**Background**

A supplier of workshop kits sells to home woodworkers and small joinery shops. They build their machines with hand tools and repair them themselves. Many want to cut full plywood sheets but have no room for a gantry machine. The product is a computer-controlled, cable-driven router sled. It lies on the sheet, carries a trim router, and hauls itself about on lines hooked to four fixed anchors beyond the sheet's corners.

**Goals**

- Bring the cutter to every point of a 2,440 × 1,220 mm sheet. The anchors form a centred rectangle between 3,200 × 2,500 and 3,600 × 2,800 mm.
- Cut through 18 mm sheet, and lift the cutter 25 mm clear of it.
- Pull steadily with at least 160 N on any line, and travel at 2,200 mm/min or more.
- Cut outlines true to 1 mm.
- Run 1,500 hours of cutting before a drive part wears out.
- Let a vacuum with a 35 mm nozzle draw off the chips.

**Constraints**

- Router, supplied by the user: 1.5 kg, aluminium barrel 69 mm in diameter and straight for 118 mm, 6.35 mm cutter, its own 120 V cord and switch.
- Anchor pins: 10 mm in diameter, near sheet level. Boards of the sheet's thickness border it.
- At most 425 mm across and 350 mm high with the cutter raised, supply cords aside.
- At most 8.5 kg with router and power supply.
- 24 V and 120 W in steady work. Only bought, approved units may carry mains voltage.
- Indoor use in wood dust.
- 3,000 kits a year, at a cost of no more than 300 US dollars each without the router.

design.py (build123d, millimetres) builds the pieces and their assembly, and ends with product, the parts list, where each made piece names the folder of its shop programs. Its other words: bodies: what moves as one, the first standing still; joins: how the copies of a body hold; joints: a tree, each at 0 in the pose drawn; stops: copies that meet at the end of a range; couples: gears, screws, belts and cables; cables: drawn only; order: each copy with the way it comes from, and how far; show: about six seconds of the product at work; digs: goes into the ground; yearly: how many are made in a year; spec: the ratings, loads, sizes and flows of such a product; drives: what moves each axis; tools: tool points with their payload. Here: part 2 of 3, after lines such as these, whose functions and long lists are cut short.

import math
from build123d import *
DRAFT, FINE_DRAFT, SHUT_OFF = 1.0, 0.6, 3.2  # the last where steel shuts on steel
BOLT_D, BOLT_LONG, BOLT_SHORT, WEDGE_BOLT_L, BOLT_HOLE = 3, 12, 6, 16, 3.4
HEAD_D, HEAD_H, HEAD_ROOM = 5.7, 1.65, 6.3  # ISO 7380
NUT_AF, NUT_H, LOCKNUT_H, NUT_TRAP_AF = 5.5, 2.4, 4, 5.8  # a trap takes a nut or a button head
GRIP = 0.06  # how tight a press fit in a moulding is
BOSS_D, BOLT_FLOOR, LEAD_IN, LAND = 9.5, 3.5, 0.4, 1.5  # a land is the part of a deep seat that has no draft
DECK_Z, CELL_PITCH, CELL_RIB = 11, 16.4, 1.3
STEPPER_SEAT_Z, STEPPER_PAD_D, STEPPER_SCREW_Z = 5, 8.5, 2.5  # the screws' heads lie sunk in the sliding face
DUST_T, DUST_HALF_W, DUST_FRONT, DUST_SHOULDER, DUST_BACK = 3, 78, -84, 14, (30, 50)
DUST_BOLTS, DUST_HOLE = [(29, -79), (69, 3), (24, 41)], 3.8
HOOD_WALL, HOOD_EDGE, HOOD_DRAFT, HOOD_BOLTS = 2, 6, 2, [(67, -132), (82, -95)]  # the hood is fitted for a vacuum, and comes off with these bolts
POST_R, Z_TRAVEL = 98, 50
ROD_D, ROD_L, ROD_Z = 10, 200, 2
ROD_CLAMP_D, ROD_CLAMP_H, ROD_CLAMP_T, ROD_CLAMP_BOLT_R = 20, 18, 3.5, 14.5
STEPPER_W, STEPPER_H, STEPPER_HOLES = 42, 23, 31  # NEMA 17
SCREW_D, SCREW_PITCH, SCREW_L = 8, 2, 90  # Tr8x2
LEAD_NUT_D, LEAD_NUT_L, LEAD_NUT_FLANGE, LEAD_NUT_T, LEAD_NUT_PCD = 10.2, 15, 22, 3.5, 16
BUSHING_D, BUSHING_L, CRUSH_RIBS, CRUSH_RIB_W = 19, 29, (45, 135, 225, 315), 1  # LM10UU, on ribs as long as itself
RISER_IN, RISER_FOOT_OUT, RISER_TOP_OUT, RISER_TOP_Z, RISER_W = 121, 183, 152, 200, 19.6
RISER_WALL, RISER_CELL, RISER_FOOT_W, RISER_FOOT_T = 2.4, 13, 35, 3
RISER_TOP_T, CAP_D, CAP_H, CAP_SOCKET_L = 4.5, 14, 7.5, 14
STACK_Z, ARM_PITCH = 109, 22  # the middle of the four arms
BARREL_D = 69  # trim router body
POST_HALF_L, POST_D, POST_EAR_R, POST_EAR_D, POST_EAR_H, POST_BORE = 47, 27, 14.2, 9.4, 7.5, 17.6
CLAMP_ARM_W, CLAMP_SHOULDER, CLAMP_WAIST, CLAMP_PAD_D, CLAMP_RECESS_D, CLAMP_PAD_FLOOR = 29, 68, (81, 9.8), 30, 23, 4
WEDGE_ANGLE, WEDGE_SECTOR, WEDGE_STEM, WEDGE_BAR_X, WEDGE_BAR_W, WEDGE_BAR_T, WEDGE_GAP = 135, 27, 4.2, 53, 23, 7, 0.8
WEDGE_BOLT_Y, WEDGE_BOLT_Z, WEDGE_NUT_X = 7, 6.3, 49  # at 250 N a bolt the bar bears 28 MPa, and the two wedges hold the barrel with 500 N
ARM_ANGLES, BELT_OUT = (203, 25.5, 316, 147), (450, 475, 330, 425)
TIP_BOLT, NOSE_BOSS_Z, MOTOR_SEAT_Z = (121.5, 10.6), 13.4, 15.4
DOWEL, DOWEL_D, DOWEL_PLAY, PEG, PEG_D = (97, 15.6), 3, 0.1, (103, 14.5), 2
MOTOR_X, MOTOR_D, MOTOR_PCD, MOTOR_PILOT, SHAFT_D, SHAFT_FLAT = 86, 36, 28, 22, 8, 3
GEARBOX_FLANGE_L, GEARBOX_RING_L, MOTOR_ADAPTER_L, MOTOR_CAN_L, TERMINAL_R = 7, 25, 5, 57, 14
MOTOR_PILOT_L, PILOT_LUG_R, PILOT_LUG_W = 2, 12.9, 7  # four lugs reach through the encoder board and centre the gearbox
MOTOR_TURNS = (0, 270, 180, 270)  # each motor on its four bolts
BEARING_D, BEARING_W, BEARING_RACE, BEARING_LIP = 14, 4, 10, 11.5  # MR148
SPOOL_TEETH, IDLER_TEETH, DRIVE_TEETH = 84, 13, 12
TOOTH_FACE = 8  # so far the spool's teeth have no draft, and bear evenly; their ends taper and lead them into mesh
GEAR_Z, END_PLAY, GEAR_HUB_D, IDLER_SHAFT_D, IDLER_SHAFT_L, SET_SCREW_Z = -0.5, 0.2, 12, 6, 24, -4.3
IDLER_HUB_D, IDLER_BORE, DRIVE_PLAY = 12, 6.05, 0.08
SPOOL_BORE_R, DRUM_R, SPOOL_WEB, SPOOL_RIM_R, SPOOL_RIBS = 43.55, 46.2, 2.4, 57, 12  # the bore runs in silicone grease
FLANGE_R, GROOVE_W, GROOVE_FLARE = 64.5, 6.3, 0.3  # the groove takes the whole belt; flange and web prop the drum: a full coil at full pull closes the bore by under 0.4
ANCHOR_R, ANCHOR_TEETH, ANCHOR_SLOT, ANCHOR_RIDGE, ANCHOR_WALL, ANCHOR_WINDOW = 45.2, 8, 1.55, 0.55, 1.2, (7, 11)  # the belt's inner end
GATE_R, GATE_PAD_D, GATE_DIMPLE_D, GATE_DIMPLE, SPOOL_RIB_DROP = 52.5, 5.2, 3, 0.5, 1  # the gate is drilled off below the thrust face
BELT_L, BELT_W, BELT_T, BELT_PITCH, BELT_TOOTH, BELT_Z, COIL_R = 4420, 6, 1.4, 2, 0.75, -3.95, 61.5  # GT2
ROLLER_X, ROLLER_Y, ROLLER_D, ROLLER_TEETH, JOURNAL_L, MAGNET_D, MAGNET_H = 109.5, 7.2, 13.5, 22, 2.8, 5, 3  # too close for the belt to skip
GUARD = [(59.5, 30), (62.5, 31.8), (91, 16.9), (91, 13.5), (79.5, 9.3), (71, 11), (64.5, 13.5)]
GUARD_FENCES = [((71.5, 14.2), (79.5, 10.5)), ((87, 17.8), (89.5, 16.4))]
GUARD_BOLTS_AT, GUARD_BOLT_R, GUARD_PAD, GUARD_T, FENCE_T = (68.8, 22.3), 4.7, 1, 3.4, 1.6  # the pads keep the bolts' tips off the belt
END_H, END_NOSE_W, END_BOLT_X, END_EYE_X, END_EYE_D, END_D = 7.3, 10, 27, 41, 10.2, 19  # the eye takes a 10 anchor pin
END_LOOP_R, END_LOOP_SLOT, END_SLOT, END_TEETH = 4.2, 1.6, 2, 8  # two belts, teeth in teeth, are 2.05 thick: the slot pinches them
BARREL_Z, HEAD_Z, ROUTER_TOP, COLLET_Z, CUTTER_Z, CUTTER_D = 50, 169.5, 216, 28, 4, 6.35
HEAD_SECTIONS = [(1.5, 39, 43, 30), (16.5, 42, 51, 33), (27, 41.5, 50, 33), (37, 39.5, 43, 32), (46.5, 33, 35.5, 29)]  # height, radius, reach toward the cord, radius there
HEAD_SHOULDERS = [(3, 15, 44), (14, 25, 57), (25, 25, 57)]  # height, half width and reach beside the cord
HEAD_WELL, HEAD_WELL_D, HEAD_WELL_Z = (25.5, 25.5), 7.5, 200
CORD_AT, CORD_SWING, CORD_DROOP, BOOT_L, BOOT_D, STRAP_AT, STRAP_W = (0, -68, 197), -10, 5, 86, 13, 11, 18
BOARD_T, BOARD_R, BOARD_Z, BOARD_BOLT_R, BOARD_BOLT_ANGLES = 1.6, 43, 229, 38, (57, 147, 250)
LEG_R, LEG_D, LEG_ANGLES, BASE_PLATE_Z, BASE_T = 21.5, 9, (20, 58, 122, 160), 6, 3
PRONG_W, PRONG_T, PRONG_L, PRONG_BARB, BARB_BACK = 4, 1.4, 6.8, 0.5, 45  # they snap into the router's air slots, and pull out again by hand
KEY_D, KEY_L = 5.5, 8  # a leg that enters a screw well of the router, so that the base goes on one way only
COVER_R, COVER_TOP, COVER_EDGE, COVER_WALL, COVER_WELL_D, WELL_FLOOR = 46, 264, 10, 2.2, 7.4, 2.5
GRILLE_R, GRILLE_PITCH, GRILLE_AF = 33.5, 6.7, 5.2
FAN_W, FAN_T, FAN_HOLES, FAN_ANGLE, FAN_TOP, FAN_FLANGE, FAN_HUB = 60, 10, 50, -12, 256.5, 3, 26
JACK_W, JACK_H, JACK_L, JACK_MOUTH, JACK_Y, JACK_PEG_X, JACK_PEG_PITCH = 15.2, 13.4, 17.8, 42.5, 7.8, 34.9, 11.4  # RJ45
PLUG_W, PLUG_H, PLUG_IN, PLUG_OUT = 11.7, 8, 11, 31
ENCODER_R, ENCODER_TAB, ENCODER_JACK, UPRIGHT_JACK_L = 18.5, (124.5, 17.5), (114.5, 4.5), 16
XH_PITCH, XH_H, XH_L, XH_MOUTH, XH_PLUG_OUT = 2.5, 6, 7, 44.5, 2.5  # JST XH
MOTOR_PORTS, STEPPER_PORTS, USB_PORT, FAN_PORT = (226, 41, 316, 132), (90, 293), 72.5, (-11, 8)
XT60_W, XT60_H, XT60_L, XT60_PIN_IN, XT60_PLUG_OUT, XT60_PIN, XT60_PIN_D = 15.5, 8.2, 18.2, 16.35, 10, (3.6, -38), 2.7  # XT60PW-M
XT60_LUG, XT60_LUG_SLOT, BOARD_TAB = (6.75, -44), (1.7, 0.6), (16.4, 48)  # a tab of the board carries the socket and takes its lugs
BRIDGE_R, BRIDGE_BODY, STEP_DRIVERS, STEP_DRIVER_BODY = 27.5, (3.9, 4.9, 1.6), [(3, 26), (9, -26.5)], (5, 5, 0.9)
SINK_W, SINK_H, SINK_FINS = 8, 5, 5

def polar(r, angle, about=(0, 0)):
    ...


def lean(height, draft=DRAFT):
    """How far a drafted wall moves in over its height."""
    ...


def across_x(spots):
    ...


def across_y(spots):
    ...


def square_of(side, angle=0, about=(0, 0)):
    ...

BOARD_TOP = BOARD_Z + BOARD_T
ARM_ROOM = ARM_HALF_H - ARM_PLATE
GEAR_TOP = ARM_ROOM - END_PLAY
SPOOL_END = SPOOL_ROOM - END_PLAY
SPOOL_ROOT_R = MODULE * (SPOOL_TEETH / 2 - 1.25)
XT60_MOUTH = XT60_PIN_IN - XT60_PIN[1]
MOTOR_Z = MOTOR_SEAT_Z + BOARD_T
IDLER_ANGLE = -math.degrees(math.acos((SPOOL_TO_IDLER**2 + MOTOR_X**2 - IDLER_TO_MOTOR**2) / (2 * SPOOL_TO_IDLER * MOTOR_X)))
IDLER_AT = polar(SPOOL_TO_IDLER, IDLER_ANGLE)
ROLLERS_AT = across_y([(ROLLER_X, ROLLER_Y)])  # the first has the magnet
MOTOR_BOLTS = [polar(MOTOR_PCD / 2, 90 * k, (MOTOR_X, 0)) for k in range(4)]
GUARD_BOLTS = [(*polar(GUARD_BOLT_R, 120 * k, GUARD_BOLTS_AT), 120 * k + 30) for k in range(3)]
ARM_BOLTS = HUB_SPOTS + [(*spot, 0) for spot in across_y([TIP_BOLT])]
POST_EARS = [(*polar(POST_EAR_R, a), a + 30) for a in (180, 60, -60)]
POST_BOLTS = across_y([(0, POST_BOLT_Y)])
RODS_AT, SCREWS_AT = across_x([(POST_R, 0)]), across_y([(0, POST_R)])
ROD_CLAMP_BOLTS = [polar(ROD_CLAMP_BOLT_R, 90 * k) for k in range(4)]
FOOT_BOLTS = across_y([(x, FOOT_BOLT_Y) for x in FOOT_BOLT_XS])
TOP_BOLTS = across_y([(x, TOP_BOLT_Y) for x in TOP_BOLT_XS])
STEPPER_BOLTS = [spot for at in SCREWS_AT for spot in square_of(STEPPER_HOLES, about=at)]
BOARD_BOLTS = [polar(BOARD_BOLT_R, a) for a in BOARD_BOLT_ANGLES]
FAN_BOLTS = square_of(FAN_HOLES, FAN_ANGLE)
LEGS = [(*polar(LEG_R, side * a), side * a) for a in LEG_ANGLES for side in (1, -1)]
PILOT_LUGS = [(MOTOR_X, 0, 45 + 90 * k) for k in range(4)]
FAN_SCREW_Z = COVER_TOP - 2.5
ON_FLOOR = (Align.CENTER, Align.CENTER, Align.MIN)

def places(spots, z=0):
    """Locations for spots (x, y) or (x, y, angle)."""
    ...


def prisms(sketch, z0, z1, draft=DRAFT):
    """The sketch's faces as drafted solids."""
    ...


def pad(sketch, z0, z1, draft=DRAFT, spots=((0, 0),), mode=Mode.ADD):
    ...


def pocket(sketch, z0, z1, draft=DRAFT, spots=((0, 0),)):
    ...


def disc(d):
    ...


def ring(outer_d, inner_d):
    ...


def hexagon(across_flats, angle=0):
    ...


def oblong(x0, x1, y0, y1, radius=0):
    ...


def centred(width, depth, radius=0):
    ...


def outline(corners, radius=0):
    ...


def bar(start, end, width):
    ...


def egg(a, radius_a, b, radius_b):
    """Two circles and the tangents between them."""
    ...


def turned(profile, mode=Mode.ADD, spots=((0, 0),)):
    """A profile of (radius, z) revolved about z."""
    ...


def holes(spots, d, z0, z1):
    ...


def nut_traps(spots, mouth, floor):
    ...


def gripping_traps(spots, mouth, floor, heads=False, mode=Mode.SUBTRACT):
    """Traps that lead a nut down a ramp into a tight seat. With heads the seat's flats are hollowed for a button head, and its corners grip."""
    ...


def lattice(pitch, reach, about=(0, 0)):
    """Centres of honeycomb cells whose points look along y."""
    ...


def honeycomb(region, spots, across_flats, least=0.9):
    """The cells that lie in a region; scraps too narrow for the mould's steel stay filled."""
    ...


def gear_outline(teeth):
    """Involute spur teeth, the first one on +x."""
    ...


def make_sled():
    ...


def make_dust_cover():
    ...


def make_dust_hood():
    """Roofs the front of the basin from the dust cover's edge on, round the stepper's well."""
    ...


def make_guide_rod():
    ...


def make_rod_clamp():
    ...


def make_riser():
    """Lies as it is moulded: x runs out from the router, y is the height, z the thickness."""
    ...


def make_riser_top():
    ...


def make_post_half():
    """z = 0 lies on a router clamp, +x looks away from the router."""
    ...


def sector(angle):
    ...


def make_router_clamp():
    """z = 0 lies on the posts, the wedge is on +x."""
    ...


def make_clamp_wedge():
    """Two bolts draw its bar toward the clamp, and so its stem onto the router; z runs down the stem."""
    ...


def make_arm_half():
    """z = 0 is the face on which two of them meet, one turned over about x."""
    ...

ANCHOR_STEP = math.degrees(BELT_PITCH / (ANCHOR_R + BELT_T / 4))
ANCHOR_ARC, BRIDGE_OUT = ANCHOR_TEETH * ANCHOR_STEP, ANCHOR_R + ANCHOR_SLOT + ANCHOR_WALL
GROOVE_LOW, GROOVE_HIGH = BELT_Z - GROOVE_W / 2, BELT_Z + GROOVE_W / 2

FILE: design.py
def anchor_slot(inset=0):
    """A curved slot in the drum, with a ridge between each two of the belt's teeth. It runs out through the bridge's end on +x."""
    back, tip, mouth = ANCHOR_R + inset, ANCHOR_R + ANCHOR_SLOT - inset, -BELT_PITCH / 4
    tooth = ((tip, 0.28), (tip - ANCHOR_RIDGE, 0.4), (tip - ANCHOR_RIDGE, 0.6), (tip, 0.72))
    face = [(tip, mouth), *[polar(r, (k + part) * ANCHOR_STEP) for k in range(ANCHOR_TEETH) for r, part in tooth], polar(tip, ANCHOR_ARC + ANCHOR_STEP / 4)]
    end = polar(back, ANCHOR_ARC + ANCHOR_STEP / 4)
    with BuildSketch() as sketch:
        with BuildLine():
            Polyline((back, mouth), *face, end)
            ThreePointArc(end, polar(back, ANCHOR_ARC / 2), (back, mouth))
        make_face()
    return sketch.sketch


def drum_section(grow=0):
    """The drum with the bridge over the slot: the belt comes out along a flat, and its second turn climbs a ramp onto the bridge."""
    drum, bridge, last = DRUM_R + grow, BRIDGE_OUT + grow, ANCHOR_ARC + ANCHOR_STEP
    ramp, flat = math.degrees(math.acos(drum / bridge)), math.degrees(math.acos((ANCHOR_R + grow) / drum)) + 1
    with BuildSketch() as sketch:
        with BuildLine():
            ThreePointArc((bridge, 0), polar(bridge, last / 2), polar(bridge, last))
            Line(polar(bridge, last), polar(drum, last + ramp))
            ThreePointArc(polar(drum, last + ramp), (-drum, 0), polar(drum, -flat - 1))
            Polyline(polar(drum, -flat - 1), (ANCHOR_R + grow, 0), (bridge, 0))
        make_face()
    return sketch.sketch


def anchor_window():
    """The belt's end is passed out through the flange here, and then pressed edgewise into the slot."""
    return oblong(ANCHOR_R, ANCHOR_R + ANCHOR_WINDOW[0], -ANCHOR_WINDOW[1], 0.4)


def make_spool():
    web_top, rib_top = GEAR_Z + SPOOL_WEB, SPOOL_END - SPOOL_RIB_DROP
    with BuildPart() as spool:
        pad(gear_outline(SPOOL_TEETH), GEAR_Z, GEAR_Z + TOOTH_FACE, 0)
        pad(gear_outline(SPOOL_TEETH), GEAR_Z + TOOTH_FACE, SPOOL_END, SHUT_OFF)
        pocket(ring(2 * SPOOL_RIM_R, 2 * DRUM_R), SPOOL_END, web_top)
        pad(oblong(DRUM_R - 1, SPOOL_RIM_R + 1, -0.8, 0.8), web_top, rib_top, DRAFT, [(0, 0, 360 * k / SPOOL_RIBS) for k in range(SPOOL_RIBS)])
        pad(disc(GATE_PAD_D), web_top, rib_top, DRAFT, [(GATE_R, 0)])
        holes([(GATE_R, 0)], GATE_DIMPLE_D, rib_top - GATE_DIMPLE, rib_top)
        # the belt's groove flares a little, between the web and the flange
        turned([(0, GEAR_Z), (SPOOL_ROOT_R - 0.5, GEAR_Z), (ANCHOR_R - 0.5, GROOVE_HIGH), (ANCHOR_R - 0.5, GROOVE_LOW), (FLANGE_R, GROOVE_LOW - GROOVE_FLARE), (FLANGE_R, -SPOOL_END), (0, -SPOOL_END)])
        pad(drum_section(), -SPOOL_END, GEAR_Z, 0)
        wide = SPOOL_BORE_R + lean(SPOOL_END, FINE_DRAFT)
        turned([(0, -SPOOL_END), (wide, -SPOOL_END), (SPOOL_BORE_R, GEAR_Z), (wide, SPOOL_END), (0, SPOOL_END)], Mode.SUBTRACT)
        pocket(anchor_slot(), -SPOOL_END, GROOVE_HIGH, FINE_DRAFT)
        pocket(anchor_window(), -SPOOL_END, GROOVE_LOW, 0)
    return spool.part


def shaft_section(play=0):
    """The gearmotor's 8 D shaft, its flat on +x."""
    return disc(SHAFT_D + play) - oblong(SHAFT_FLAT + play / 2, SHAFT_D, -SHAFT_D, SHAFT_D)


def make_drive_gear():
    with BuildPart() as gear:
        pad(gear_outline(DRIVE_TEETH), GEAR_Z, GEAR_TOP - 0.1, 0)
        pad(disc(GEAR_HUB_D), 0.1 - GEAR_TOP, GEAR_Z, 0)
        pocket(shaft_section(DRIVE_PLAY), -GEAR_TOP, GEAR_TOP, 0)
        with BuildSketch(Plane.YZ):
            with Locations((0, SET_SCREW_Z)):
                Circle(BOLT_D / 2)
        extrude(amount=GEAR_HUB_D, mode=Mode.SUBTRACT)
    return gear.part


def make_idler_gear():
    with BuildPart() as gear:
        pad(gear_outline(IDLER_TEETH), GEAR_Z, GEAR_TOP, 0)
        pad(disc(IDLER_HUB_D), -GEAR_TOP, GEAR_Z, 0)
        holes([(0, 0)], IDLER_BORE, -GEAR_TOP, GEAR_TOP)
    return gear.part


ROLLER_END = ARM_ROOM + BEARING_W - 0.1
MAGNET_Z = ROLLER_END - MAGNET_H - 0.2


def make_roller():
    """Alike at both ends; its grooves take GT2 teeth."""
    shoulder, r = ARM_ROOM - END_PLAY, (SHAFT_D + GRIP / 2) / 2
    with BuildSketch() as section:
        Circle(ROLLER_D / 2)
        with PolarLocations(ROLLER_D / 2 - 0.15, ROLLER_TEETH):
            Circle(BELT_TOOTH - 0.15, mode=Mode.SUBTRACT)
    with BuildPart() as roller:
        pad(section.sketch, 0, shoulder - 0.3, FINE_DRAFT)
        turned([(0, 0), (r + 1, 0), (r + 0.8, shoulder), (r, shoulder), (r, shoulder + JOURNAL_L), (r - 0.25, ROLLER_END), (0, ROLLER_END)])
        pocket(disc(MAGNET_D + 0.25), ROLLER_END, MAGNET_Z, FINE_DRAFT)
        pocket(disc(MAGNET_D - 0.5), MAGNET_Z, 1, FINE_DRAFT)
        mirror(about=Plane.XY)
    return roller.part


def make_belt_guard():
    """Roofs the belt beside the gears, and leads it between two fences."""
    under = ARM_ROOM - GUARD_T
    with BuildPart() as guard:
        pad(outline(GUARD, 0.8), ARM_ROOM, under, FINE_DRAFT)
        for start, end in GUARD_FENCES:
            pad(bar(start, end, FENCE_T), under, -GEAR_TOP, FINE_DRAFT)
        pad(disc(2 * GUARD_BOLT_R + 0.6), under, under - NUT_H, DRAFT, [GUARD_BOLTS_AT])
        nut_traps(GUARD_BOLTS, under - NUT_H, under)
        holes(GUARD_BOLTS, BOLT_HOLE, under, ARM_ROOM)
    return guard.part


END_BOLT_Z, END_CORE_D, END_CORES = END_H - NUT_H - 0.2, 3, across_y([((END_BOLT_X + END_EYE_X) / 2, 5)])
END_SLOT_L, END_SLOT_DEPTH = END_TEETH * BELT_PITCH, BELT_W / 2 + 0.15


def belt_loop(grow=0):
    """The outside of the belt's way through a belt end: the slot, and the loop round the bolt."""
    half = END_SLOT / 2 + grow
    return oblong(-1, END_BOLT_X, -half, half) + egg((END_BOLT_X, 0), END_LOOP_R + END_LOOP_SLOT + grow, (END_SLOT_L + 1, 0), half + 0.2)


def make_belt_end_half():
    """The belt runs in along x, round the bolt's boss and back on itself, teeth in teeth."""
    bolt, eye = (END_BOLT_X, 0), (END_EYE_X, 0)
    with BuildSketch() as plan:
        add(egg((0, 0), END_NOSE_W / 2, eye, END_D / 2))
        add(oblong(-END_NOSE_W, 0, -END_D, END_D), mode=Mode.SUBTRACT)
    with BuildSketch() as way:
        add(belt_loop())
        add(egg(bolt, END_LOOP_R, (END_SLOT_L + 4, 0), 0.9), mode=Mode.SUBTRACT)
    with BuildPart() as half:
        pad(plan.sketch, 0, END_H)
        pocket(way.sketch, 0, END_SLOT_DEPTH, FINE_DRAFT)
        pocket(disc(END_EYE_D + 2 * lean(END_H)), END_H, 0, DRAFT, [eye])
        pocket(disc(END_CORE_D), 0, END_H - 2, DRAFT, END_CORES)
        nut_traps([bolt], END_H, END_BOLT_Z)
        holes([bolt], BOLT_HOLE, 0, END_BOLT_Z)
    return half.part


BASE_H = BOARD_Z - ROUTER_TOP


def prong_window():
    """The core that reaches through a leg's floor and forms the prong's barb, on +x."""
    spread, half = lean(PRONG_L + 2, SHUT_OFF), PRONG_W / 2 + 0.2
    core = prisms(oblong(PRONG_T / 2 - spread, PRONG_T / 2 + 1 + spread, -half, half), 2, -PRONG_L - 2, SHUT_OFF)[0]
    return core.split(Plane((PRONG_T / 2, 0, -PRONG_L), z_dir=Vector(0, 0, 1).rotate(Axis.Y, BARB_BACK)), Keep.TOP)


def make_board_base():
    """z = 0 lies on the router's top."""
    plate_top = BASE_PLATE_Z + BASE_T
    with BuildSketch() as plan:
        Circle(LEG_R - LEG_D / 2)
        for x, y, angle in LEGS:
            add(egg(polar(LEG_R / 2, angle), LEG_D / 2 + 2, (x, y), LEG_D / 2 + 0.6))
        for angle, spot in zip(BOARD_BOLT_ANGLES, BOARD_BOLTS):
            add(egg(polar(LEG_R / 2, angle), LEG_D - 1, spot, BOSS_D / 2 + 0.3))
        add(egg(LEGS[2][:2], LEG_D / 2, HEAD_WELL, KEY_D / 2 + 0.6))
    with BuildPart() as prong:
        root = PRONG_T / 2 + lean(PRONG_L, SHUT_OFF)
        pad(oblong(-root, root + PRONG_BARB, -PRONG_W / 2, PRONG_W / 2), 0, -PRONG_L - 0.8, SHUT_OFF)
        extrude(prong.faces().sort_by(Axis.Z)[0], 2, taper=16)
    with BuildPart() as base:
        pad(plan.sketch, BASE_PLATE_Z, plate_top, 0)
        pad(disc(LEG_D), BASE_PLATE_Z, 0, DRAFT, LEGS)
        add([place * prong.part for place in places(LEGS)])
        pocket(disc(LEG_D - 2.4), plate_top, 2, DRAFT, LEGS)
        add([place * prong_window() for place in places(LEGS)], mode=Mode.SUBTRACT)
        pad(disc(KEY_D), BASE_PLATE_Z, -KEY_L, DRAFT, [HEAD_WELL])
        pocket(disc(KEY_D - 2.6), plate_top, -KEY_L / 2, FINE_DRAFT, [HEAD_WELL])
        pad(disc(BOSS_D), plate_top, BASE_H, DRAFT, BOARD_BOLTS)
        gripping_traps(BOARD_BOLTS, BASE_PLATE_Z, BASE_H - WELL_FLOOR)
        holes(BOARD_BOLTS, BOLT_HOLE, BASE_PLATE_Z, BASE_H)
        holes([(x, y) for x, ys in ((-5, (8,)), (0, (6, 9.5, 13)), (5, (7, 10.5))) for y in ys], 2.2, BASE_PLATE_Z, plate_top)
    return base.part


def dome(inset):
    """The board cover's half section, inset from its outside."""
    r, centre = COVER_EDGE - inset, (COVER_R - COVER_EDGE - 0.6, COVER_TOP - COVER_EDGE)
    arc = [polar(r, a, centre) for a in (1.5, 45, 90)]
    with BuildSketch(Plane.XZ) as sketch:
        with BuildLine():
            ThreePointArc(*arc)
            Polyline(arc[2], (0, COVER_TOP - inset), (0, BOARD_Z), (COVER_R - inset, BOARD_Z), arc[0])
        make_face()
    return sketch.sketch


def xh_width(pins):
    return (pins + 1) * XH_PITCH


NOTCH_DRAFT = 3
COVER_NOTCHES = [  # angle, width, height above the board
    *[(a, 2 * JACK_Y + JACK_W + 0.8, JACK_H + 0.6) for a in (0, 180)],
    *[(a, xh_width(2) + 1, XH_H + 0.6) for a in MOTOR_PORTS],
    *[(a, xh_width(4) + 1, XH_H + 0.6) for a in STEPPER_PORTS],
    (270, XT60_W + 1, XT60_H + 0.6),
    (USB_PORT, 13, 5.5),
]


def notch(width):
    return oblong(COVER_R - 8, COVER_R + 2, -width / 2 - 0.6, width / 2 + 0.6)

def make_board_cover():
    under = COVER_TOP - COVER_WALL
    wells = [(*spot, a) for spot, a in zip(BOARD_BOLTS, BOARD_BOLT_ANGLES)]
    field = disc(2 * GRILLE_R) - [p * disc(BOSS_D - 0.5) for p in places(FAN_BOLTS)] - [p * disc(COVER_WELL_D + 3.4) for p in places(BOARD_BOLTS)]
    with BuildPart() as bosses:
        pad(disc(COVER_WELL_D + 3), COVER_TOP, BOARD_TOP, FINE_DRAFT, wells)
        pad(oblong(0, COVER_R - BOARD_BOLT_R, -4.3, 4.3), COVER_TOP, BOARD_TOP, FINE_DRAFT, wells)
        pad(disc(BOSS_D - 0.5), COVER_TOP, FAN_TOP, DRAFT, FAN_BOLTS)
        revolve(dome(COVER_WALL / 2), Axis.Z, mode=Mode.INTERSECT)
    with BuildPart() as cover:
        revolve(dome(0), Axis.Z)
        revolve(dome(COVER_WALL), Axis.Z, mode=Mode.SUBTRACT)
        for angle, width, height in COVER_NOTCHES:
            pocket(notch(width), BOARD_Z, BOARD_TOP + height, NOTCH_DRAFT, [(0, 0, angle)])
        add(bosses.part)
        pocket(disc(COVER_WELL_D), COVER_TOP, BOARD_TOP + WELL_FLOOR, FINE_DRAFT, wells)
        holes(FAN_BOLTS, HEAD_ROOM, FAN_SCREW_Z, COVER_TOP)
        holes(BOARD_BOLTS + FAN_BOLTS, BOLT_HOLE, BOARD_TOP, COVER_TOP)
        pocket(honeycomb(field, lattice(GRILLE_PITCH, GRILLE_R + 2), GRILLE_AF, 0.5), under - 0.5, COVER_TOP + 0.5, 0)
    return cover.part


BOARD_HOLE = 3.2


def main_outline():
    with BuildSketch() as sketch:
        Circle(BOARD_R)
        add(oblong(-BOARD_TAB[0] / 2, BOARD_TAB[0] / 2, -BOARD_TAB[1], 0))
        fillet(sketch.vertices().sort_by(Axis.Y)[:4], 1)
        with Locations(*BOARD_BOLTS):
            Circle(BOARD_HOLE / 2, mode=Mode.SUBTRACT)
    return sketch.sketch


def make_main_board():
    with BuildPart() as board:
        extrude(main_outline(), BOARD_T)
        holes(across_x(across_y([(JACK_PEG_X, JACK_Y + side * JACK_PEG_PITCH / 2) for side in (1, -1)])), BOARD_HOLE, 0, BOARD_T)
        holes(across_x([XT60_PIN]), XT60_PIN_D, 0, BOARD_T)
        with BuildSketch():
            with Locations(*across_x([XT60_LUG])):
                SlotOverall(*XT60_LUG_SLOT, rotation=90)
        extrude(amount=BOARD_T, mode=Mode.SUBTRACT)
    return board.part


def encoder_outline():
    """A ring under the gearmotor, and a tab over the rollers."""
    length, half = ENCODER_TAB
    with BuildSketch() as sketch:
        with Locations((MOTOR_X, 0)):
            Circle(ENCODER_R)
        add(outline([(MOTOR_X, -half), (ROLLER_X, -half), (length, -half / 2), (length, half), (MOTOR_X, half)], 3))
    return sketch.sketch


ENCODER_HOLES = [((MOTOR_X, 0), MOTOR_PILOT + 0.4), *[(s, BOARD_HOLE) for s in MOTOR_BOLTS], *[(s, PEG_D + 0.2) for s in across_y([PEG])]]


def make_encoder_board():
    with BuildPart() as board:
        extrude(encoder_outline(), BOARD_T)
        pocket(oblong(0, PILOT_LUG_R + 0.4, -PILOT_LUG_W / 2 - 0.5, PILOT_LUG_W / 2 + 0.5, 1), 0, BOARD_T, 0, PILOT_LUGS)
        for spot, d in ENCODER_HOLES:
            holes([spot], d, 0, BOARD_T)
    return board.part


# Bought pieces


def make_bolt(length):
    with BuildPart() as bolt:
        with BuildSketch(Plane.XZ):
            with BuildLine():
                ThreePointArc((HEAD_D / 2, 0.25), (2.2, 1.15), (1.25, HEAD_H))
                Polyline((1.25, HEAD_H), (0, HEAD_H), (0, -length), (1.15, -length), (BOLT_D / 2, 0.35 - length), (BOLT_D / 2, 0), (HEAD_D / 2, 0), (HEAD_D / 2, 0.25))
            make_face()
        revolve(axis=Axis.Z)
        pocket(hexagon(2), HEAD_H, 0.6, 0)
    return bolt.part


def make_nut(locking=False):
    with BuildPart() as nut:
        pad(hexagon(NUT_AF), 0, NUT_H, 0)
        if locking:
            turned([(0, NUT_H), (2.6, NUT_H), (2.2, LOCKNUT_H), (0, LOCKNUT_H)])
        holes([(0, 0)], BOLT_D, 0, LOCKNUT_H)
    return nut.part


SET_SCREW_L = GEAR_HUB_D / 2 - SHAFT_FLAT


def make_set_screw():
    with BuildPart() as screw:
        turned([(0, 0), (BOLT_D / 2, 0), (BOLT_D / 2, 0.35 - SET_SCREW_L), (1.15, -SET_SCREW_L), (0, -SET_SCREW_L)])
        pocket(hexagon(1.5), 0, -1.5, 0)
    return screw.part


def make_tube(outer_d, inner_d, length, edge=0.2):
    """A bearing's ring, a bushing, a pin or a magnet."""
    with BuildPart() as tube:
        Cylinder(outer_d / 2, length, align=ON_FLOOR)
        chamfer(tube.edges().filter_by(GeomType.CIRCLE), edge)
        if inner_d:
            holes([(0, 0)], inner_d, 0, length)
    return tube.part


TAP_DEPTH = 6.5


def make_stepper():
    with BuildSketch() as section:
        Rectangle(STEPPER_W, STEPPER_W)
        chamfer(section.vertices(), 4)
    with BuildPart() as stepper:
        pad(section.sketch, 0, STEPPER_H, 0)
        pocket(centred(2 * STEPPER_W, 2 * STEPPER_W) - (section.sketch & disc(STEPPER_W + 8)), 7, STEPPER_H - 7, 0)  # the laminations lie back at the corners
        pad(oblong(-5, 5, STEPPER_W / 2, STEPPER_W / 2 + 2.5), STEPPER_H - 7, STEPPER_H - 1, 0)  # lead outlet
        holes(square_of(STEPPER_HOLES), BOLT_D, 0, TAP_DEPTH)
        pocket(ring(HEAD_D, HEAD_D - 1), STEPPER_H, STEPPER_H - 1.5, 0, square_of(STEPPER_HOLES))
        pocket(hexagon(2), STEPPER_H, STEPPER_H - 1.5, 0, square_of(STEPPER_HOLES))
        holes([(0, 0)], SCREW_D + 0.1, 2, STEPPER_H)
    return stepper.part


def make_lead_screw():
    with BuildPart() as screw:
        turned([(0, 2.1), (SCREW_D / 2, 2.1), (SCREW_D / 2, STEPPER_H + SCREW_L - 1), (SCREW_D / 2 - 1, STEPPER_H + SCREW_L), (0, STEPPER_H + SCREW_L)])
    return screw.part


def make_lead_nut():
    with BuildPart() as nut:
        pad(disc(LEAD_NUT_FLANGE), 0, -LEAD_NUT_T, 0)
        pad(disc(LEAD_NUT_D), 0, LEAD_NUT_L - LEAD_NUT_T, 0)
        holes([(0, 0)], SCREW_D, -LEAD_NUT_T, LEAD_NUT_L)
        holes([polar(LEAD_NUT_PCD / 2, 90 * k) for k in range(4)], BOLT_HOLE, -LEAD_NUT_T, 0)
    return nut.part


def make_gearbox_flange():
    with BuildPart() as flange:
        add(make_tube(MOTOR_D, 0, GEARBOX_FLANGE_L, 0.4))
        pad(disc(MOTOR_PILOT), 0, -MOTOR_PILOT_L, 0)
        holes([(0, 0)], SHAFT_D + 0.1, -MOTOR_PILOT_L, GEARBOX_FLANGE_L)
        holes([polar(MOTOR_PCD / 2, 90 * k) for k in range(4)], BOLT_D, 0, TAP_DEPTH)
    return flange.part


CARRIER_D, CARRIER_T = 26, 5


def make_gearbox_ring():
    with BuildPart() as gearbox:
        add(make_tube(MOTOR_D, 0, GEARBOX_RING_L, 0.3))
        holes([(0, 0)], CARRIER_D + 1, 0, CARRIER_T + 0.2)
    return gearbox.part


def make_gearmotor_shaft():
    """With the last planet carrier; z = 0 is the gearbox's face."""
    tip = -MOTOR_Z - ROLLER_END
    with BuildPart() as shaft:
        turned([(0, tip), (SHAFT_D / 2 - 0.4, tip), (SHAFT_D / 2, tip + 0.4), (SHAFT_D / 2, GEARBOX_FLANGE_L + 1), (0, GEARBOX_FLANGE_L + 1)])
        pad(disc(CARRIER_D), GEARBOX_FLANGE_L + 0.1, GEARBOX_FLANGE_L + 0.1 + CARRIER_T, 0)
        pocket(oblong(SHAFT_FLAT, SHAFT_D, -SHAFT_D, SHAFT_D), tip, GEAR_TOP - MOTOR_Z, 0)
    return shaft.part


TERMINAL_H = 5


def make_motor():
    """Size 555, with its adapter ring, flux ring, vents and terminals."""
    r, foot, top = MOTOR_D / 2 - 0.1, MOTOR_ADAPTER_L, MOTOR_ADAPTER_L + MOTOR_CAN_L
    with BuildSketch() as vents:
        for angle in (25, 115, 205, 295):
            SlotArc(Edge.make_three_point_arc(*[polar(9, angle + turn) for turn in (0, 20, 40)]), 1.5)
        with Locations(*across_y([(0, 9.5)])):
            Circle(1.1)
        with Locations(*across_y([(0, r - 2)])):
            Rectangle(4, 2.4)
    with BuildPart() as motor:
        turned([(0, 0), (r, 0), (r, foot - 0.4), (r - 1, foot), (r, foot + 1), (r, foot + 3), (r + 0.7, foot + 3), (r + 0.7, top - 19), (r, top - 19), (r, top),
                (r - 1, top), (r - 1, top - 0.5), (6.5, top - 0.5), (6, top + 3), (3, top + 3), (3, top + 2), (1.6, top + 2), (1.6, top + 4.5), (0, top + 4.5)])
        pad(ring(23, 15), top - 0.5, top, 30)
        pocket(vents.sketch, top, top - 4, 0)
        pocket(oblong(r - 1.2, r + 1, -1.5, 1.5), top, top - 0.8, 0, [(0, 0, a) for a in (20, 55, 125, 160, 200, 235, 305, 340)])  # staked rim
        pad(centred(1.6, 3.4), top - 0.5, top + TERMINAL_H, 0, across_x([(TERMINAL_R, 0)]))
        pad(disc(3.2), top - 0.5, top, 0, [polar(TERMINAL_R + 0.5, a) for a in (35, 145, 215, 325)])
        for side in (1, -1):
            with BuildSketch(Plane.YZ.offset(side * r)):
                with Locations((0, top - 13)):
                    SlotOverall(15, 5)
            extrude(amount=5, both=True, mode=Mode.SUBTRACT)
    return motor.part


def make_terminal_sleeve():
    """Shrunk over a motor's terminal and its lead; z = 0 is the end cap."""
    with BuildPart() as sleeve:
        pad(centred(2.8, 4.6, 1), 0, TERMINAL_H + 1, 0)
        pad(disc(2.8), TERMINAL_H + 1, TERMINAL_H + 3, 0)
        pocket(centred(1.6, 3.4), 0, TERMINAL_H + 0.5, 0)
        holes([(0, 0)], 2.1, TERMINAL_H + 0.5, TERMINAL_H + 3)
    return sleeve.part


def make_belt_coil():
    """What is wound on the spool, teeth outward, with its tail in the drum's slot."""
    teeth, tip_r = round(2 * math.pi * COIL_R / BELT_PITCH), COIL_R + BELT_T / 2
    shape = ((tip_r - BELT_TOOTH, -0.3), (tip_r, -0.2), (tip_r, 0.2), (tip_r - BELT_TOOTH, 0.3))
    with BuildSketch() as section:
        Polygon(*[polar(r, (k + part) * 360 / teeth) for k in range(teeth) for r, part in shape], align=None)
        add(drum_section(0.02), mode=Mode.SUBTRACT)
        add(anchor_slot(0.07))
        add(oblong(ANCHOR_R + 0.07, ANCHOR_R + ANCHOR_SLOT - 0.07, -1, 0))
    with BuildPart() as coil:
        pad(section.sketch, BELT_Z - BELT_W / 2, BELT_Z + BELT_W / 2, 0)
    return coil.part


SPINDLE_D, SPINDLE_TOP, NOSE_Z, COLLET_D, COLLET_AF, COLLET_H = 12, 150, COLLET_Z + 5, 9, 17, 14


def make_router_barrel():
    r = BARREL_D / 2
    with BuildPart() as barrel:
        turned([(SPINDLE_D / 2 + 0.05, BARREL_Z - 4), (17, BARREL_Z - 4), (20, BARREL_Z), (r - 1, BARREL_Z), (r, BARREL_Z + 1), (r, HEAD_Z - 0.4), (r + 4, HEAD_Z - 0.4), (r + 4, HEAD_Z + 1.5),
                (0, HEAD_Z + 1.5), (0, SPINDLE_TOP + 0.1), (SPINDLE_D / 2 + 0.05, SPINDLE_TOP + 0.1), (SPINDLE_D / 2 + 0.05, 135.1), (18.5, 135.1), (18.5, 79.9), (SPINDLE_D / 2 + 0.05, 79.9)])
        pocket(centred(8, 5, 1.5), BARREL_Z, BARREL_Z + 4, 0, [(*polar(27, a), a + 90) for a in range(0, 360, 45)])  # cooling air leaves here
    return barrel.part


def make_router_spindle():
    """Armature and shaft, with a threaded nose."""
    r = SPINDLE_D / 2
    with BuildPart() as spindle:
        turned([(0, NOSE_Z), (r, NOSE_Z), (r, 80), (18, 80), (18, 135), (r, 135), (r, SPINDLE_TOP), (0, SPINDLE_TOP)])
        holes([(0, 0)], COLLET_D, NOSE_Z, COLLET_Z + 22)
    return spindle.part


def make_collet():
    """A slit sleeve, held in its nut."""
    with BuildPart() as collet:
        pad(hexagon(COLLET_AF), COLLET_Z + 2, COLLET_Z + COLLET_H, 0)
        pad(disc(COLLET_AF - 1), COLLET_Z + 2, COLLET_Z, 30)
        holes([(0, 0)], SPINDLE_D, NOSE_Z - 0.5, COLLET_Z + COLLET_H)
        pad(disc(COLLET_D), COLLET_Z, COLLET_Z + 18, 0)
        holes([(0, 0)], CUTTER_D, COLLET_Z, COLLET_Z + 18)
        pocket(centred(COLLET_D + 1, 0.6), NOSE_Z, COLLET_Z + 18, 0, [(0, 0, 0), (0, 0, 90)])
    return collet.part


def make_cutter():
    with BuildPart() as cutter:
        pad(disc(CUTTER_D), CUTTER_Z, COLLET_Z + 20, 0)
        pocket(oblong(0, CUTTER_D, 0.8, CUTTER_D), CUTTER_Z, COLLET_Z - 2, 0, [(0, 0, 0), (0, 0, 180)])
    return cutter.part


DIAL_AT, DIAL_D, DIAL_Z, SWITCH_Y, SWITCH_Z = (0, 29), 26, 204, 49, 186


HEAD_SCREWS, HEAD_SCREW_Z, HEAD_SEAM_Z = across_x([(20.5, -44.5)]), 197, 186


def head_section(r, reach, nose_r):
    """Round the motor, and drawn out toward the cord."""
    return egg((0, 0), r, (0, nose_r - reach), nose_r)


def make_router_head():
    foot = HEAD_Z + HEAD_SECTIONS[0][0]
    with BuildPart() as lug:
        loft([Plane.XZ.offset(-y) * Pos(0, CORD_AT[2]) * centred(width, height, 6.5) for y, width, height in ((-30, 35, 27), (CORD_AT[1], 26, 21))])
        fillet(lug.edges().group_by(Axis.Y)[0], 2)
    with BuildPart() as shoulders:
        loft([Pos(0, 0, HEAD_Z + z) * outline([(half + 11, -10), (half, -reach), (-half, -reach), (-half - 11, -10)], 7) for z, half, reach in HEAD_SHOULDERS], ruled=True)
        fillet(shoulders.edges().group_by(Axis.Z)[-1], 3)
    with BuildPart() as housing:
        pad(oblong(-16, 16, 25, SWITCH_Y, 5), foot, DIAL_Z - 2, 0)
        fillet(housing.edges().group_by(Axis.Z)[-1], 3)
    with BuildPart() as head:
        loft([Pos(0, 0, HEAD_Z + z) * head_section(*sizes) for z, *sizes in HEAD_SECTIONS])
        pocket(disc(130) - head_section(*[size - 0.5 for size in HEAD_SECTIONS[1][1:]]), HEAD_SEAM_Z, HEAD_SEAM_Z + 0.5, 0)  # seam of the cap
        add([lug.part, shoulders.part, housing.part])
        pad(disc(11), HEAD_SEAM_Z + 2, HEAD_SCREW_Z, 0, HEAD_SCREWS)
        holes(HEAD_SCREWS, 8.5, HEAD_SCREW_Z, ROUTER_TOP)
        pocket(centred(40, 10), CORD_AT[2], CORD_AT[2] + 0.5, 0, [(0, CORD_AT[1] - 4.5)])
        holes(across_x([HEAD_WELL]), HEAD_WELL_D, HEAD_WELL_Z, ROUTER_TOP)
        holes([DIAL_AT], DIAL_D, DIAL_Z, DIAL_Z + 5)
        pocket(oblong(-10, 10, 35, SWITCH_Y), DIAL_Z + 4, ROUTER_TOP, 0)
        # air slots, which take the board base
        slot = lambda outer: oblong(-PRONG_T / 2 - PRONG_BARB - 0.2, outer, -PRONG_W / 2 - 0.15, PRONG_W / 2 + 0.15)
        pocket(slot(PRONG_T / 2 + 0.02), ROUTER_TOP, ROUTER_TOP - PRONG_L, 0, LEGS)
        pocket(slot(PRONG_T / 2 + 1), ROUTER_TOP - PRONG_L, ROUTER_TOP - PRONG_L - 3.7, 0, LEGS)
        pocket(ring(2 * LEG_R + 14, 2 * LEG_R + 12), ROUTER_TOP, ROUTER_TOP - 1, 0)
        pocket(ring(2 * LEG_R - 9, 2 * LEG_R - 13) & sector(19), ROUTER_TOP, ROUTER_TOP - 4, 0, [(0, 0, a) for a in range(0, 360, 45)])  # vents of the cap
        pocket(oblong(LEG_R + 3.5, 34, -0.8, 0.8), ROUTER_TOP, ROUTER_TOP - 1, 0, [(0, y, a) for y in (-6, 0, 6) for a in (0, 180)])  # flutes between the side vents
        pocket(centred(8, 2.6), ROUTER_TOP, 202, 0, across_x([(38, y) for y in (-9, -3, 3, 9)]))
        pocket(centred(1.8, 8), 214.5, 211, 0, [(x, -38) for x in (-8, -4, 0, 4, 8)])
    return head.part


def make_router_screw():
    """The head of a screw that holds the cap."""
    with BuildPart() as screw:
        turned([(0, 0), (3.5, 0), (3.5, 1.2), (2.3, 2.4), (0, 2.4)])
        pocket(hexagon(2.8), 2.4, 0.8, 0)
    return screw.part


def make_speed_dial():
    with BuildPart() as dial:
        pad(disc(DIAL_D), 0, 4, 0)
        pocket(centred(2, 1), 0, 4, 0, [(*polar(DIAL_D / 2, a), a) for a in range(0, 360, 15)])
    return dial.part


def make_router_switch():
    with BuildPart() as switch:
        pad(centred(22, 15, 3), 0, 3.5, 15)
    return switch.part


def make_cord_boot():
    """z runs along the cord."""
    with BuildPart() as boot:
        turned([(0, 0), (BOOT_D / 2 + 1, 0), (BOOT_D / 2, 12), (BOOT_D / 2, BOOT_L - 9), (BOOT_D / 2 + 2, BOOT_L - 3), (BOOT_D / 2 + 2, BOOT_L), (0, BOOT_L)])
        with Locations(BOOT_FRAME.inverse() * Pos(CORD_AT)):
            Box(40, 40, 40, align=(Align.CENTER, Align.MIN, Align.CENTER), mode=Mode.SUBTRACT)
    return boot.part


BOOT_WAY = Vector(0, -1, 0).rotate(Axis.X, CORD_DROOP).rotate(Axis.Z, CORD_SWING)
BOOT_FRAME = Plane(Vector(CORD_AT) - BOOT_WAY * 2, x_dir=BOOT_WAY.cross(Vector(0, 0, -1)), z_dir=BOOT_WAY).location
STRAP_LEAD, DC_LEAD_D = (5, 37.5), 6.5  # where the DC lead and a stepper's lead lie over the boot


def make_cord_strap():
    with BuildPart() as strap:
        pad(egg((0, 0), BOOT_D / 2 + 1.2, STRAP_LEAD, DC_LEAD_D + 1.2) - egg((0, 0), BOOT_D / 2, STRAP_LEAD, DC_LEAD_D), 0, STRAP_W, 0)
    return strap.part


def make_fan_frame():
    """Hangs from z = 0."""
    with BuildPart() as frame:
        pad(centred(FAN_W, FAN_W, 4.5) - disc(FAN_W - 2.5), 0, -FAN_T, 0)
        pad(disc(FAN_HUB), 1.5 - FAN_T, -FAN_T, 0)
        pad(oblong(0, FAN_W / 2 - 1, 4, 6.5), 1.5 - FAN_T, -FAN_T, 0, [(0, 0, a) for a in range(0, 360, 90)])
        pad(disc(FAN_HUB - 8), 1.5 - FAN_T, -2.6, 0)
        pad(disc(3), -2.6, -0.5, 0)
        holes(square_of(FAN_HOLES), BOLT_HOLE, -FAN_T, 0)
        pocket(hexagon(NUT_TRAP_AF), -FAN_T, -FAN_FLANGE, 0, square_of(FAN_HOLES))
    return frame.part


def make_fan_rotor():
    with BuildPart() as rotor:
        pad(disc(FAN_HUB), 2 - FAN_T, -0.5, 0)
        with Locations(*[Rot(0, 0, 360 * k / 7) * Pos(FAN_W / 3 - 0.5, 0, 0.8 - FAN_T / 2) * Rot(28, 0, 0) for k in range(7)]):
            Box(15.5, 13, 0.8)
        holes([(0, 0)], FAN_HUB - 7, -FAN_T, -2.5)
        holes([(0, 0)], 3.1, -FAN_T, 0)
    return rotor.part


def make_socket(width, height, length, plug_w, plug_h, depth):
    """z = 0 is a socket's mouth, and its plug comes down z."""
    with BuildPart() as socket:
        pad(centred(width, height), 0, -length, 0)
        pocket(centred(plug_w, plug_h), 0, -depth, 0)
    return socket.part


LATCH_W, LATCH_Z, LATCH_BARB = 6, -3, 0.5


def make_jack(length):
    with BuildPart() as jack:
        add(make_socket(JACK_W, JACK_H, length, PLUG_W + 0.1, PLUG_H + 0.1, PLUG_IN))
        pocket(oblong(-LATCH_W / 2 - 0.1, LATCH_W / 2 + 0.1, 0, PLUG_H / 2 + 1.5), LATCH_Z + 0.05, -PLUG_IN, 0)
    return jack.part


def make_encoder_plug():
    """An RJ45 plug in a moulded boot, its latch on +y."""
    y = PLUG_H / 2
    with BuildPart() as plug:
        pad(centred(PLUG_W, PLUG_H), -PLUG_IN, 4, 0)
        with BuildSketch(Plane.YZ):
            add(outline([(y - 1, LATCH_Z - 4), (y, LATCH_Z - 4), (y + LATCH_BARB + 0.05, LATCH_Z), (y - 1, LATCH_Z)]))
            add(outline([(y - 1, 1), (y + 1, 1), (y + 3, 11), (y + 1, 15), (y - 1, 15)]))
        extrude(amount=LATCH_W / 2, both=True)
        pad(centred(PLUG_W + 1.3, PLUG_H + 2.5, 2), 4, 17, 0)
        pad(centred(PLUG_W + 1.3, PLUG_H + 2.5, 3.5), 17, PLUG_OUT + 2, 6)
        for z in (19, 23, 27):
            pocket(oblong(1.5, PLUG_W, -PLUG_W, PLUG_W) - disc(6.5), z, z + 1.4, 0, [(0, 0, 0), (0, 0, 180)])
    return plug.part


PLUG_END = PLUG_OUT + 2
XH_PLUG_H, XH_DEPTH = 4.2, 5.5


def make_xh_socket(pins):
    return make_socket(xh_width(pins), XH_H, XH_L, xh_width(pins) - 1.7 - GRIP, XH_PLUG_H - GRIP, XH_DEPTH)


def make_xh_plug(pins):
    with BuildPart() as plug:
        pad(centred(xh_width(pins) - 1.7, XH_PLUG_H), -XH_DEPTH, XH_PLUG_OUT, 0)
        pad(centred(xh_width(pins) - 0.3, XH_PLUG_H), XH_PLUG_OUT - 0.8, XH_PLUG_OUT, 0)
    return plug.part


XT60_NOSE, XT60_END = (13.5, 6.2, 7), XT60_PLUG_OUT + 10


def make_power_plug():
    with BuildPart() as plug:
        pad(centred(XT60_NOSE[0] + GRIP, XT60_NOSE[1] + GRIP), -XT60_NOSE[2], 0, 0)
        pad(centred(XT60_W + 1, XT60_H + 0.5, 1.5), 0, XT60_PLUG_OUT, 0)
        pad(centred(10, XT60_H, 3.5), XT60_PLUG_OUT, XT60_END, 2)
    return plug.part


def make_block(length, width, height, radius=0):
    """A chip's body, or the power supply's case."""
    with BuildPart() as block:
        pad(centred(length, width, radius), 0, height, 0)
    return block.part


def make_heat_sink():
    with BuildPart() as sink:
        pad(centred(SINK_W, SINK_W), 0, 1.2, 0)
        pad(centred(0.7, SINK_W), 1.2, SINK_H, 0, [((k - SINK_FINS // 2) * (SINK_W - 0.7) / (SINK_FINS - 1), 0) for k in range(SINK_FINS)])
    return sink.part


MAINS_PLUG_L, MAINS_PLUG_H = 36, 16
EARTHED_PLUG_H, EARTH_PIN_D, EARTH_PIN_Z = 28, 4.8, 20


def make_mains_plug(earthed=False):
    """NEMA 1-15P, or 5-15P with its earth pin above the blades; the cord comes in at x = 0."""
    with BuildPart() as plug:
        pad(outline(across_y([(0, 6)])[::-1] + [(MAINS_PLUG_L, 12), (MAINS_PLUG_L, -12)], 2), 0, EARTHED_PLUG_H if earthed else MAINS_PLUG_H, 0)
        pad(oblong(MAINS_PLUG_L, MAINS_PLUG_L + 16, -0.75, 0.75), 5, 11.3, 0, across_y([(0, 6.35)]))
        if earthed:
            with BuildSketch(Plane.YZ.offset(MAINS_PLUG_L)):
                with Locations((0, EARTH_PIN_Z)):
                    Circle(EARTH_PIN_D / 2)
            extrude(amount=19)
    return plug.part


STOP_BOX, OUTLETS_AT = (120, 84, 50), across_y([(0, 19)])
STOP_BUTTON_AT, START_BUTTON_AT = (80, 0, STOP_BOX[2]), (30, 0, STOP_BOX[2])


def make_stop_box():
    """x = 0 is the face with the two outlets, which grip the plugs' blades."""
    length, width, height = STOP_BOX
    with BuildPart() as box:
        pad(oblong(0, length, -width / 2, width / 2, 5), 0, height, 0)
        pocket(oblong(-1, 17, GRIP / 2 - 0.75, 0.75 - GRIP / 2), 4.9, 11.4, 0, [(x, y + side * 6.35) for x, y in OUTLETS_AT for side in (1, -1)])
        with BuildSketch(Plane.YZ):
            with Locations(*[(y, EARTH_PIN_Z) for _, y in OUTLETS_AT]):
                Circle(EARTH_PIN_D / 2 + 0.2)
        extrude(amount=20, mode=Mode.SUBTRACT)
    return box.part


def make_stop_button():
    """A mushroom that latches when it is struck."""
    with BuildPart() as button:
        turned([(0, 0), (11, 0), (11, 8), (20, 11), (20, 17), (17, 20), (0, 20)])
    return button.part


# Where things stand

OVER = Rot(180, 0, 0)
ARM_FRAMES = [Pos(0, 0, STACK_Z + (k - 1.5) * ARM_PITCH) * Rot(0, 0, angle) for k, angle in enumerate(ARM_ANGLES)]
MOTOR_FRAMES = [arm * Pos(MOTOR_X, 0, MOTOR_Z) * Rot(0, 0, turn) for arm, turn in zip(ARM_FRAMES, MOTOR_TURNS)]
END_FRAMES = [arm * Pos(out, 0, BELT_Z) for arm, out in zip(ARM_FRAMES, BELT_OUT)]
POST_ANGLES = (0, 90, 180, 270)
POST_FRAMES = [Rot(0, 0, a) * Pos(POST_R, 0, STACK_Z) * turn * Pos(0, 0, -POST_HALF_L) for a in POST_ANGLES for turn in (Location(), OVER)]  # lower, upper
CLAMP_FRAMES = [Pos(0, 0, STACK_Z) * Rot(0, 0, WEDGE_ANGLE) * turn * Pos(0, 0, POST_HALF_L) for turn in (Location(), OVER)]  # upper, lower
WEDGE_FRAMES = [clamp * Plane((WEDGE_BAR_X, 0, WEDGE_BOLT_Z), x_dir=(0, 1, 0), z_dir=(-1, 0, 0)).location for clamp in CLAMP_FRAMES]
SIDES = [Rot(0, 0, 0), Rot(0, 0, 180)]
STEPPER_FRAMES = [Pos(*at, STEPPER_SEAT_Z) * Rot(0, 0, turn) for at, turn in zip(SCREWS_AT, (0, -90))]  # the front one's lead leaves sideways, where the hood is low
LEAD_NUT_Z = STACK_Z - POST_HALF_L - CLAMP_PAD_FLOOR
LEAD_NUT_BOLTS = [(x, y, 30) for _, y in SCREWS_AT for x in (LEAD_NUT_PCD / 2, -LEAD_NUT_PCD / 2)]
DECK_BOLTS = {"Dust cover": across_x(DUST_BOLTS), "Dust hood": across_x(HOOD_BOLTS), "Rod clamp": [(at[0] + x, y) for at in RODS_AT for x, y in ROD_CLAMP_BOLTS], "Riser": across_x(FOOT_BOLTS)}
DECK_HEADS = {"Dust cover": DUST_T, "Dust hood": DUST_T, "Rod clamp": ROD_CLAMP_T, "Riser": RISER_FOOT_T}
BEARINGS_AT = [Pos(*at, ARM_ROOM) for at in ROLLERS_AT] + [Pos(*at, -ARM_ROOM - BEARING_W) for at in (*ROLLERS_AT, (MOTOR_X, 0))]


def in_mesh(phase, teeth, toward, mate_teeth):
    """How a gear's mate, which lies at the angle toward, is turned."""
    return toward + 180 + 180 / mate_teeth - (phase - toward) * teeth / mate_teeth


IDLER_PHASE = in_mesh(0, SPOOL_TEETH, IDLER_ANGLE, IDLER_TEETH)
DRIVE_PHASE = in_mesh(IDLER_PHASE, IDLER_TEETH, math.degrees(math.atan2(-IDLER_AT[1], MOTOR_X - IDLER_AT[0])), DRIVE_TEETH) % (360 / DRIVE_TEETH) - 90
DRIVE_FRAMES = [arm * Pos(MOTOR_X, 0) * Rot(0, 0, DRIVE_PHASE) for arm in ARM_FRAMES]
SET_SCREW_FRAMES = [drive * Pos(GEAR_HUB_D / 2, 0, SET_SCREW_Z) * Rot(0, 90, 0) for drive in DRIVE_FRAMES]


def port(angle, mouth, height, aside=0):
    """A socket at the board's edge, its mouth looking out."""
    return Rot(0, 0, angle) * Plane((mouth, aside, BOARD_TOP + height / 2), x_dir=(0, 1, 0), z_dir=(1, 0, 0)).location


ENCODER_PORTS = [(180, JACK_Y), (0, JACK_Y), (0, -JACK_Y), (180, -JACK_Y)]
JACK_FRAMES = [port(angle, JACK_MOUTH, JACK_H, aside) for angle, aside in ENCODER_PORTS]
ARM_JACK_FRAMES = [arm * Pos(*ENCODER_JACK, MOTOR_Z + UPRIGHT_JACK_L) * Rot(0, 0, -90) for arm in ARM_FRAMES]
TWO_PIN_FRAMES = [port(a, XH_MOUTH, XH_H) for a in MOTOR_PORTS] + [Pos(*FAN_PORT, BOARD_TOP + XH_L)]
FOUR_PIN_FRAMES = [port(a, XH_MOUTH, XH_H) for a in STEPPER_PORTS]
POWER_FRAME = port(270, XT60_MOUTH, XT60_H)
BRIDGES = [(*polar(BRIDGE_R, a), a) for a in MOTOR_PORTS]
FAN_FRAME = Pos(0, 0, FAN_TOP) * Rot(0, 0, FAN_ANGLE)
STRAP_FRAME = BOOT_FRAME * Pos(0, 0, STRAP_AT)
SUPPLY = (130, 55, 32)
SUPPLY_FRAME = Pos(-85, -290, 0)  # off the machine
STOP_BOX_FRAME, WALL_PLUG_FRAME = Pos(96, -329, 0), Pos(260, -329, 0)
MAINS_PLUG_FRAMES = [STOP_BOX_FRAME * Pos(x - MAINS_PLUG_L, y, 0) for x, y in OUTLETS_AT]  # the router's, the supply's


def upright(spots, z, frames=(Location(),)):
    return [frame * place for frame in frames for place in places(spots, z)]


def inverted(spots, z, frames=(Location(),)):
    return [place * OVER for place in upright(spots, z, frames)]


def on_arms(*locations):
    return [arm * location for arm in ARM_FRAMES for location in locations]


if __name__ == "__main__":
    bolt, short_bolt, wedge_bolt = make_bolt(BOLT_LONG), make_bolt(BOLT_SHORT), make_bolt(WEDGE_BOLT_L)
    locknut, nut, set_screw, router_screw = make_nut(True), make_nut(), make_set_screw(), make_router_screw()
    rod, rod_clamp, riser, riser_top = make_guide_rod(), make_rod_clamp(), make_riser(), make_riser_top()

    stepper, lead_screw, lead_nut, bushing = make_stepper(), make_lead_screw(), make_lead_nut(), make_tube(BUSHING_D, ROD_D + 0.03, BUSHING_L, 0.5)
    post_half, clamp, wedge = make_post_half(), make_router_clamp(), make_clamp_wedge()
    arm_half, spool, coil, roller, guard, end_half = make_arm_half(), make_spool(), make_belt_coil(), make_roller(), make_belt_guard(), make_belt_end_half()
    drive_gear, idler, idler_shaft, magnet = make_drive_gear(), make_idler_gear(), make_tube(IDLER_SHAFT_D, 0, IDLER_SHAFT_L, 0.6), make_tube(MAGNET_D, 0, MAGNET_H)
    outer_ring, inner_ring = make_tube(BEARING_D, BEARING_RACE + 0.06, BEARING_W), make_tube(BEARING_RACE, SHAFT_D, BEARING_W, 0.1)
    flange, gearbox, motor, shaft, encoder_board = make_gearbox_flange(), make_gearbox_ring(), make_motor(), make_gearmotor_shaft(), make_encoder_board()
    sleeve = make_terminal_sleeve()
    jack, arm_jack, encoder_plug = make_jack(JACK_L), make_jack(UPRIGHT_JACK_L), make_encoder_plug()
    small_socket, small_plug, wide_socket, wide_plug = make_xh_socket(2), make_xh_plug(2), make_xh_socket(4), make_xh_plug(4)
    bridge, step_driver, sink, mains_plug = make_block(*BRIDGE_BODY), make_block(*STEP_DRIVER_BODY), make_heat_sink(), make_mains_plug()
    assembly = Compound(children=[
        Location() * make_sled(),  # Sled-1
        Pos(0, 0, DECK_Z) * make_dust_cover(),  # Dust cover-1
        Location() * make_dust_hood(),  # Dust hood-1
        *[at * stepper for at in STEPPER_FRAMES],  # Stepper
        *[at * lead_screw for at in STEPPER_FRAMES],  # Lead screw
        *[at * short_bolt for at in inverted(STEPPER_BOLTS, STEPPER_SCREW_Z)],  # Stepper screw
        *[at * rod for at in upright(RODS_AT, ROD_Z)],  # Guide rod
        *[at * rod_clamp for at in upright(RODS_AT, DECK_Z)],  # Rod clamp
        *[side * Rot(90, 0, 0) * riser for side in SIDES],  # Riser
        *[side * Pos(0, 0, RISER_TOP_Z) * riser_top for side in SIDES],  # Riser top
        *[at * bolt for use, spots in DECK_BOLTS.items() for at in upright(spots, DECK_Z + DECK_HEADS[use])],  # Sled bolt
        *[at * locknut for spots in DECK_BOLTS.values() for at in inverted(spots, DECK_Z - BOLT_FLOOR)],  # Sled nut
        *[at * bolt for at in upright(TOP_BOLTS, RISER_TOP_Z + RISER_TOP_T, SIDES)],  # Riser top bolt
        *[at * Rot(0, 0, 30) * locknut for at in inverted(TOP_BOLTS, RISER_TOP_Z - BOLT_FLOOR, SIDES)],  # Riser top nut
        Location() * make_router_barrel(),  # Router barrel-1
        Location() * make_router_head(),  # Router head-1
        *[at * router_screw for at in upright(HEAD_SCREWS, HEAD_SCREW_Z) + upright(across_x([HEAD_WELL]), HEAD_WELL_Z)],  # Router screw
        Location() * make_router_spindle(),  # Router spindle-1
        Pos(*DIAL_AT, DIAL_Z) * make_speed_dial(),  # Router speed dial-1
        Pos(0, SWITCH_Y, SWITCH_Z) * Rot(-90, 0, 0) * make_router_switch(),  # Router switch-1
        BOOT_FRAME * make_cord_boot(),  # Router cord boot-1
        Location() * make_collet(),  # Collet-1
        Location() * make_cutter(),  # Cutter-1
        *[at * clamp for at in CLAMP_FRAMES],  # Router clamp
        *[at * wedge for at in WEDGE_FRAMES],  # Clamp wedge
        *[at * wedge_bolt for at in inverted(across_x([(WEDGE_BOLT_Y, 0)]), -WEDGE_BAR_T, WEDGE_FRAMES)],  # Wedge bolt
        *[at * Rot(0, 0, 30) * locknut for at in upright(across_x([(WEDGE_BOLT_Y, 0)]), WEDGE_BAR_X - WEDGE_NUT_X, WEDGE_FRAMES)],  # Wedge nut
        *[at * post_half for at in POST_FRAMES],  # Post half
        *[at * bolt for at in inverted(POST_BOLTS, POST_HALF_L - BOLT_FLOOR, POST_FRAMES[1::2])],  # Post bolt
        *[at * locknut for at in inverted(POST_BOLTS, POST_HALF_L - BOLT_FLOOR, POST_FRAMES[::2])],  # Post nut
        *[at * bolt for at in inverted(POST_EARS, -BOLT_FLOOR, POST_FRAMES)],  # Clamp bolt
        *[at * locknut for at in upright(POST_EARS, BOLT_FLOOR, POST_FRAMES)],  # Clamp nut
        *[at * bushing for at in POST_FRAMES[0:2] + POST_FRAMES[4:6]],  # Linear bushing
        *[at * lead_nut for at in upright(SCREWS_AT, LEAD_NUT_Z)],  # Lead screw nut
        *[at * bolt for at in inverted(LEAD_NUT_BOLTS, LEAD_NUT_Z - LEAD_NUT_T)],  # Flange bolt
        *[at * locknut for at in upright(LEAD_NUT_BOLTS, LEAD_NUT_Z + CLAMP_PAD_FLOOR)],  # Flange nut
        *[at * arm_half for at in on_arms(Location(), OVER)],  # Arm half
        *[at * bolt for at in inverted(ARM_BOLTS, -BOLT_FLOOR, ARM_FRAMES)],  # Arm bolt
        *[at * locknut for at in upright(ARM_BOLTS, BOLT_FLOOR, ARM_FRAMES)],  # Arm nut
        *[at * encoder_board for at in on_arms(Pos(0, 0, MOTOR_SEAT_Z))],  # Encoder board
        *[at * arm_jack for at in ARM_JACK_FRAMES],  # Encoder board jack
        *[at * flange for at in MOTOR_FRAMES],  # Gearbox flange
        *[at * Pos(0, 0, GEARBOX_FLANGE_L) * gearbox for at in MOTOR_FRAMES],  # Gearbox
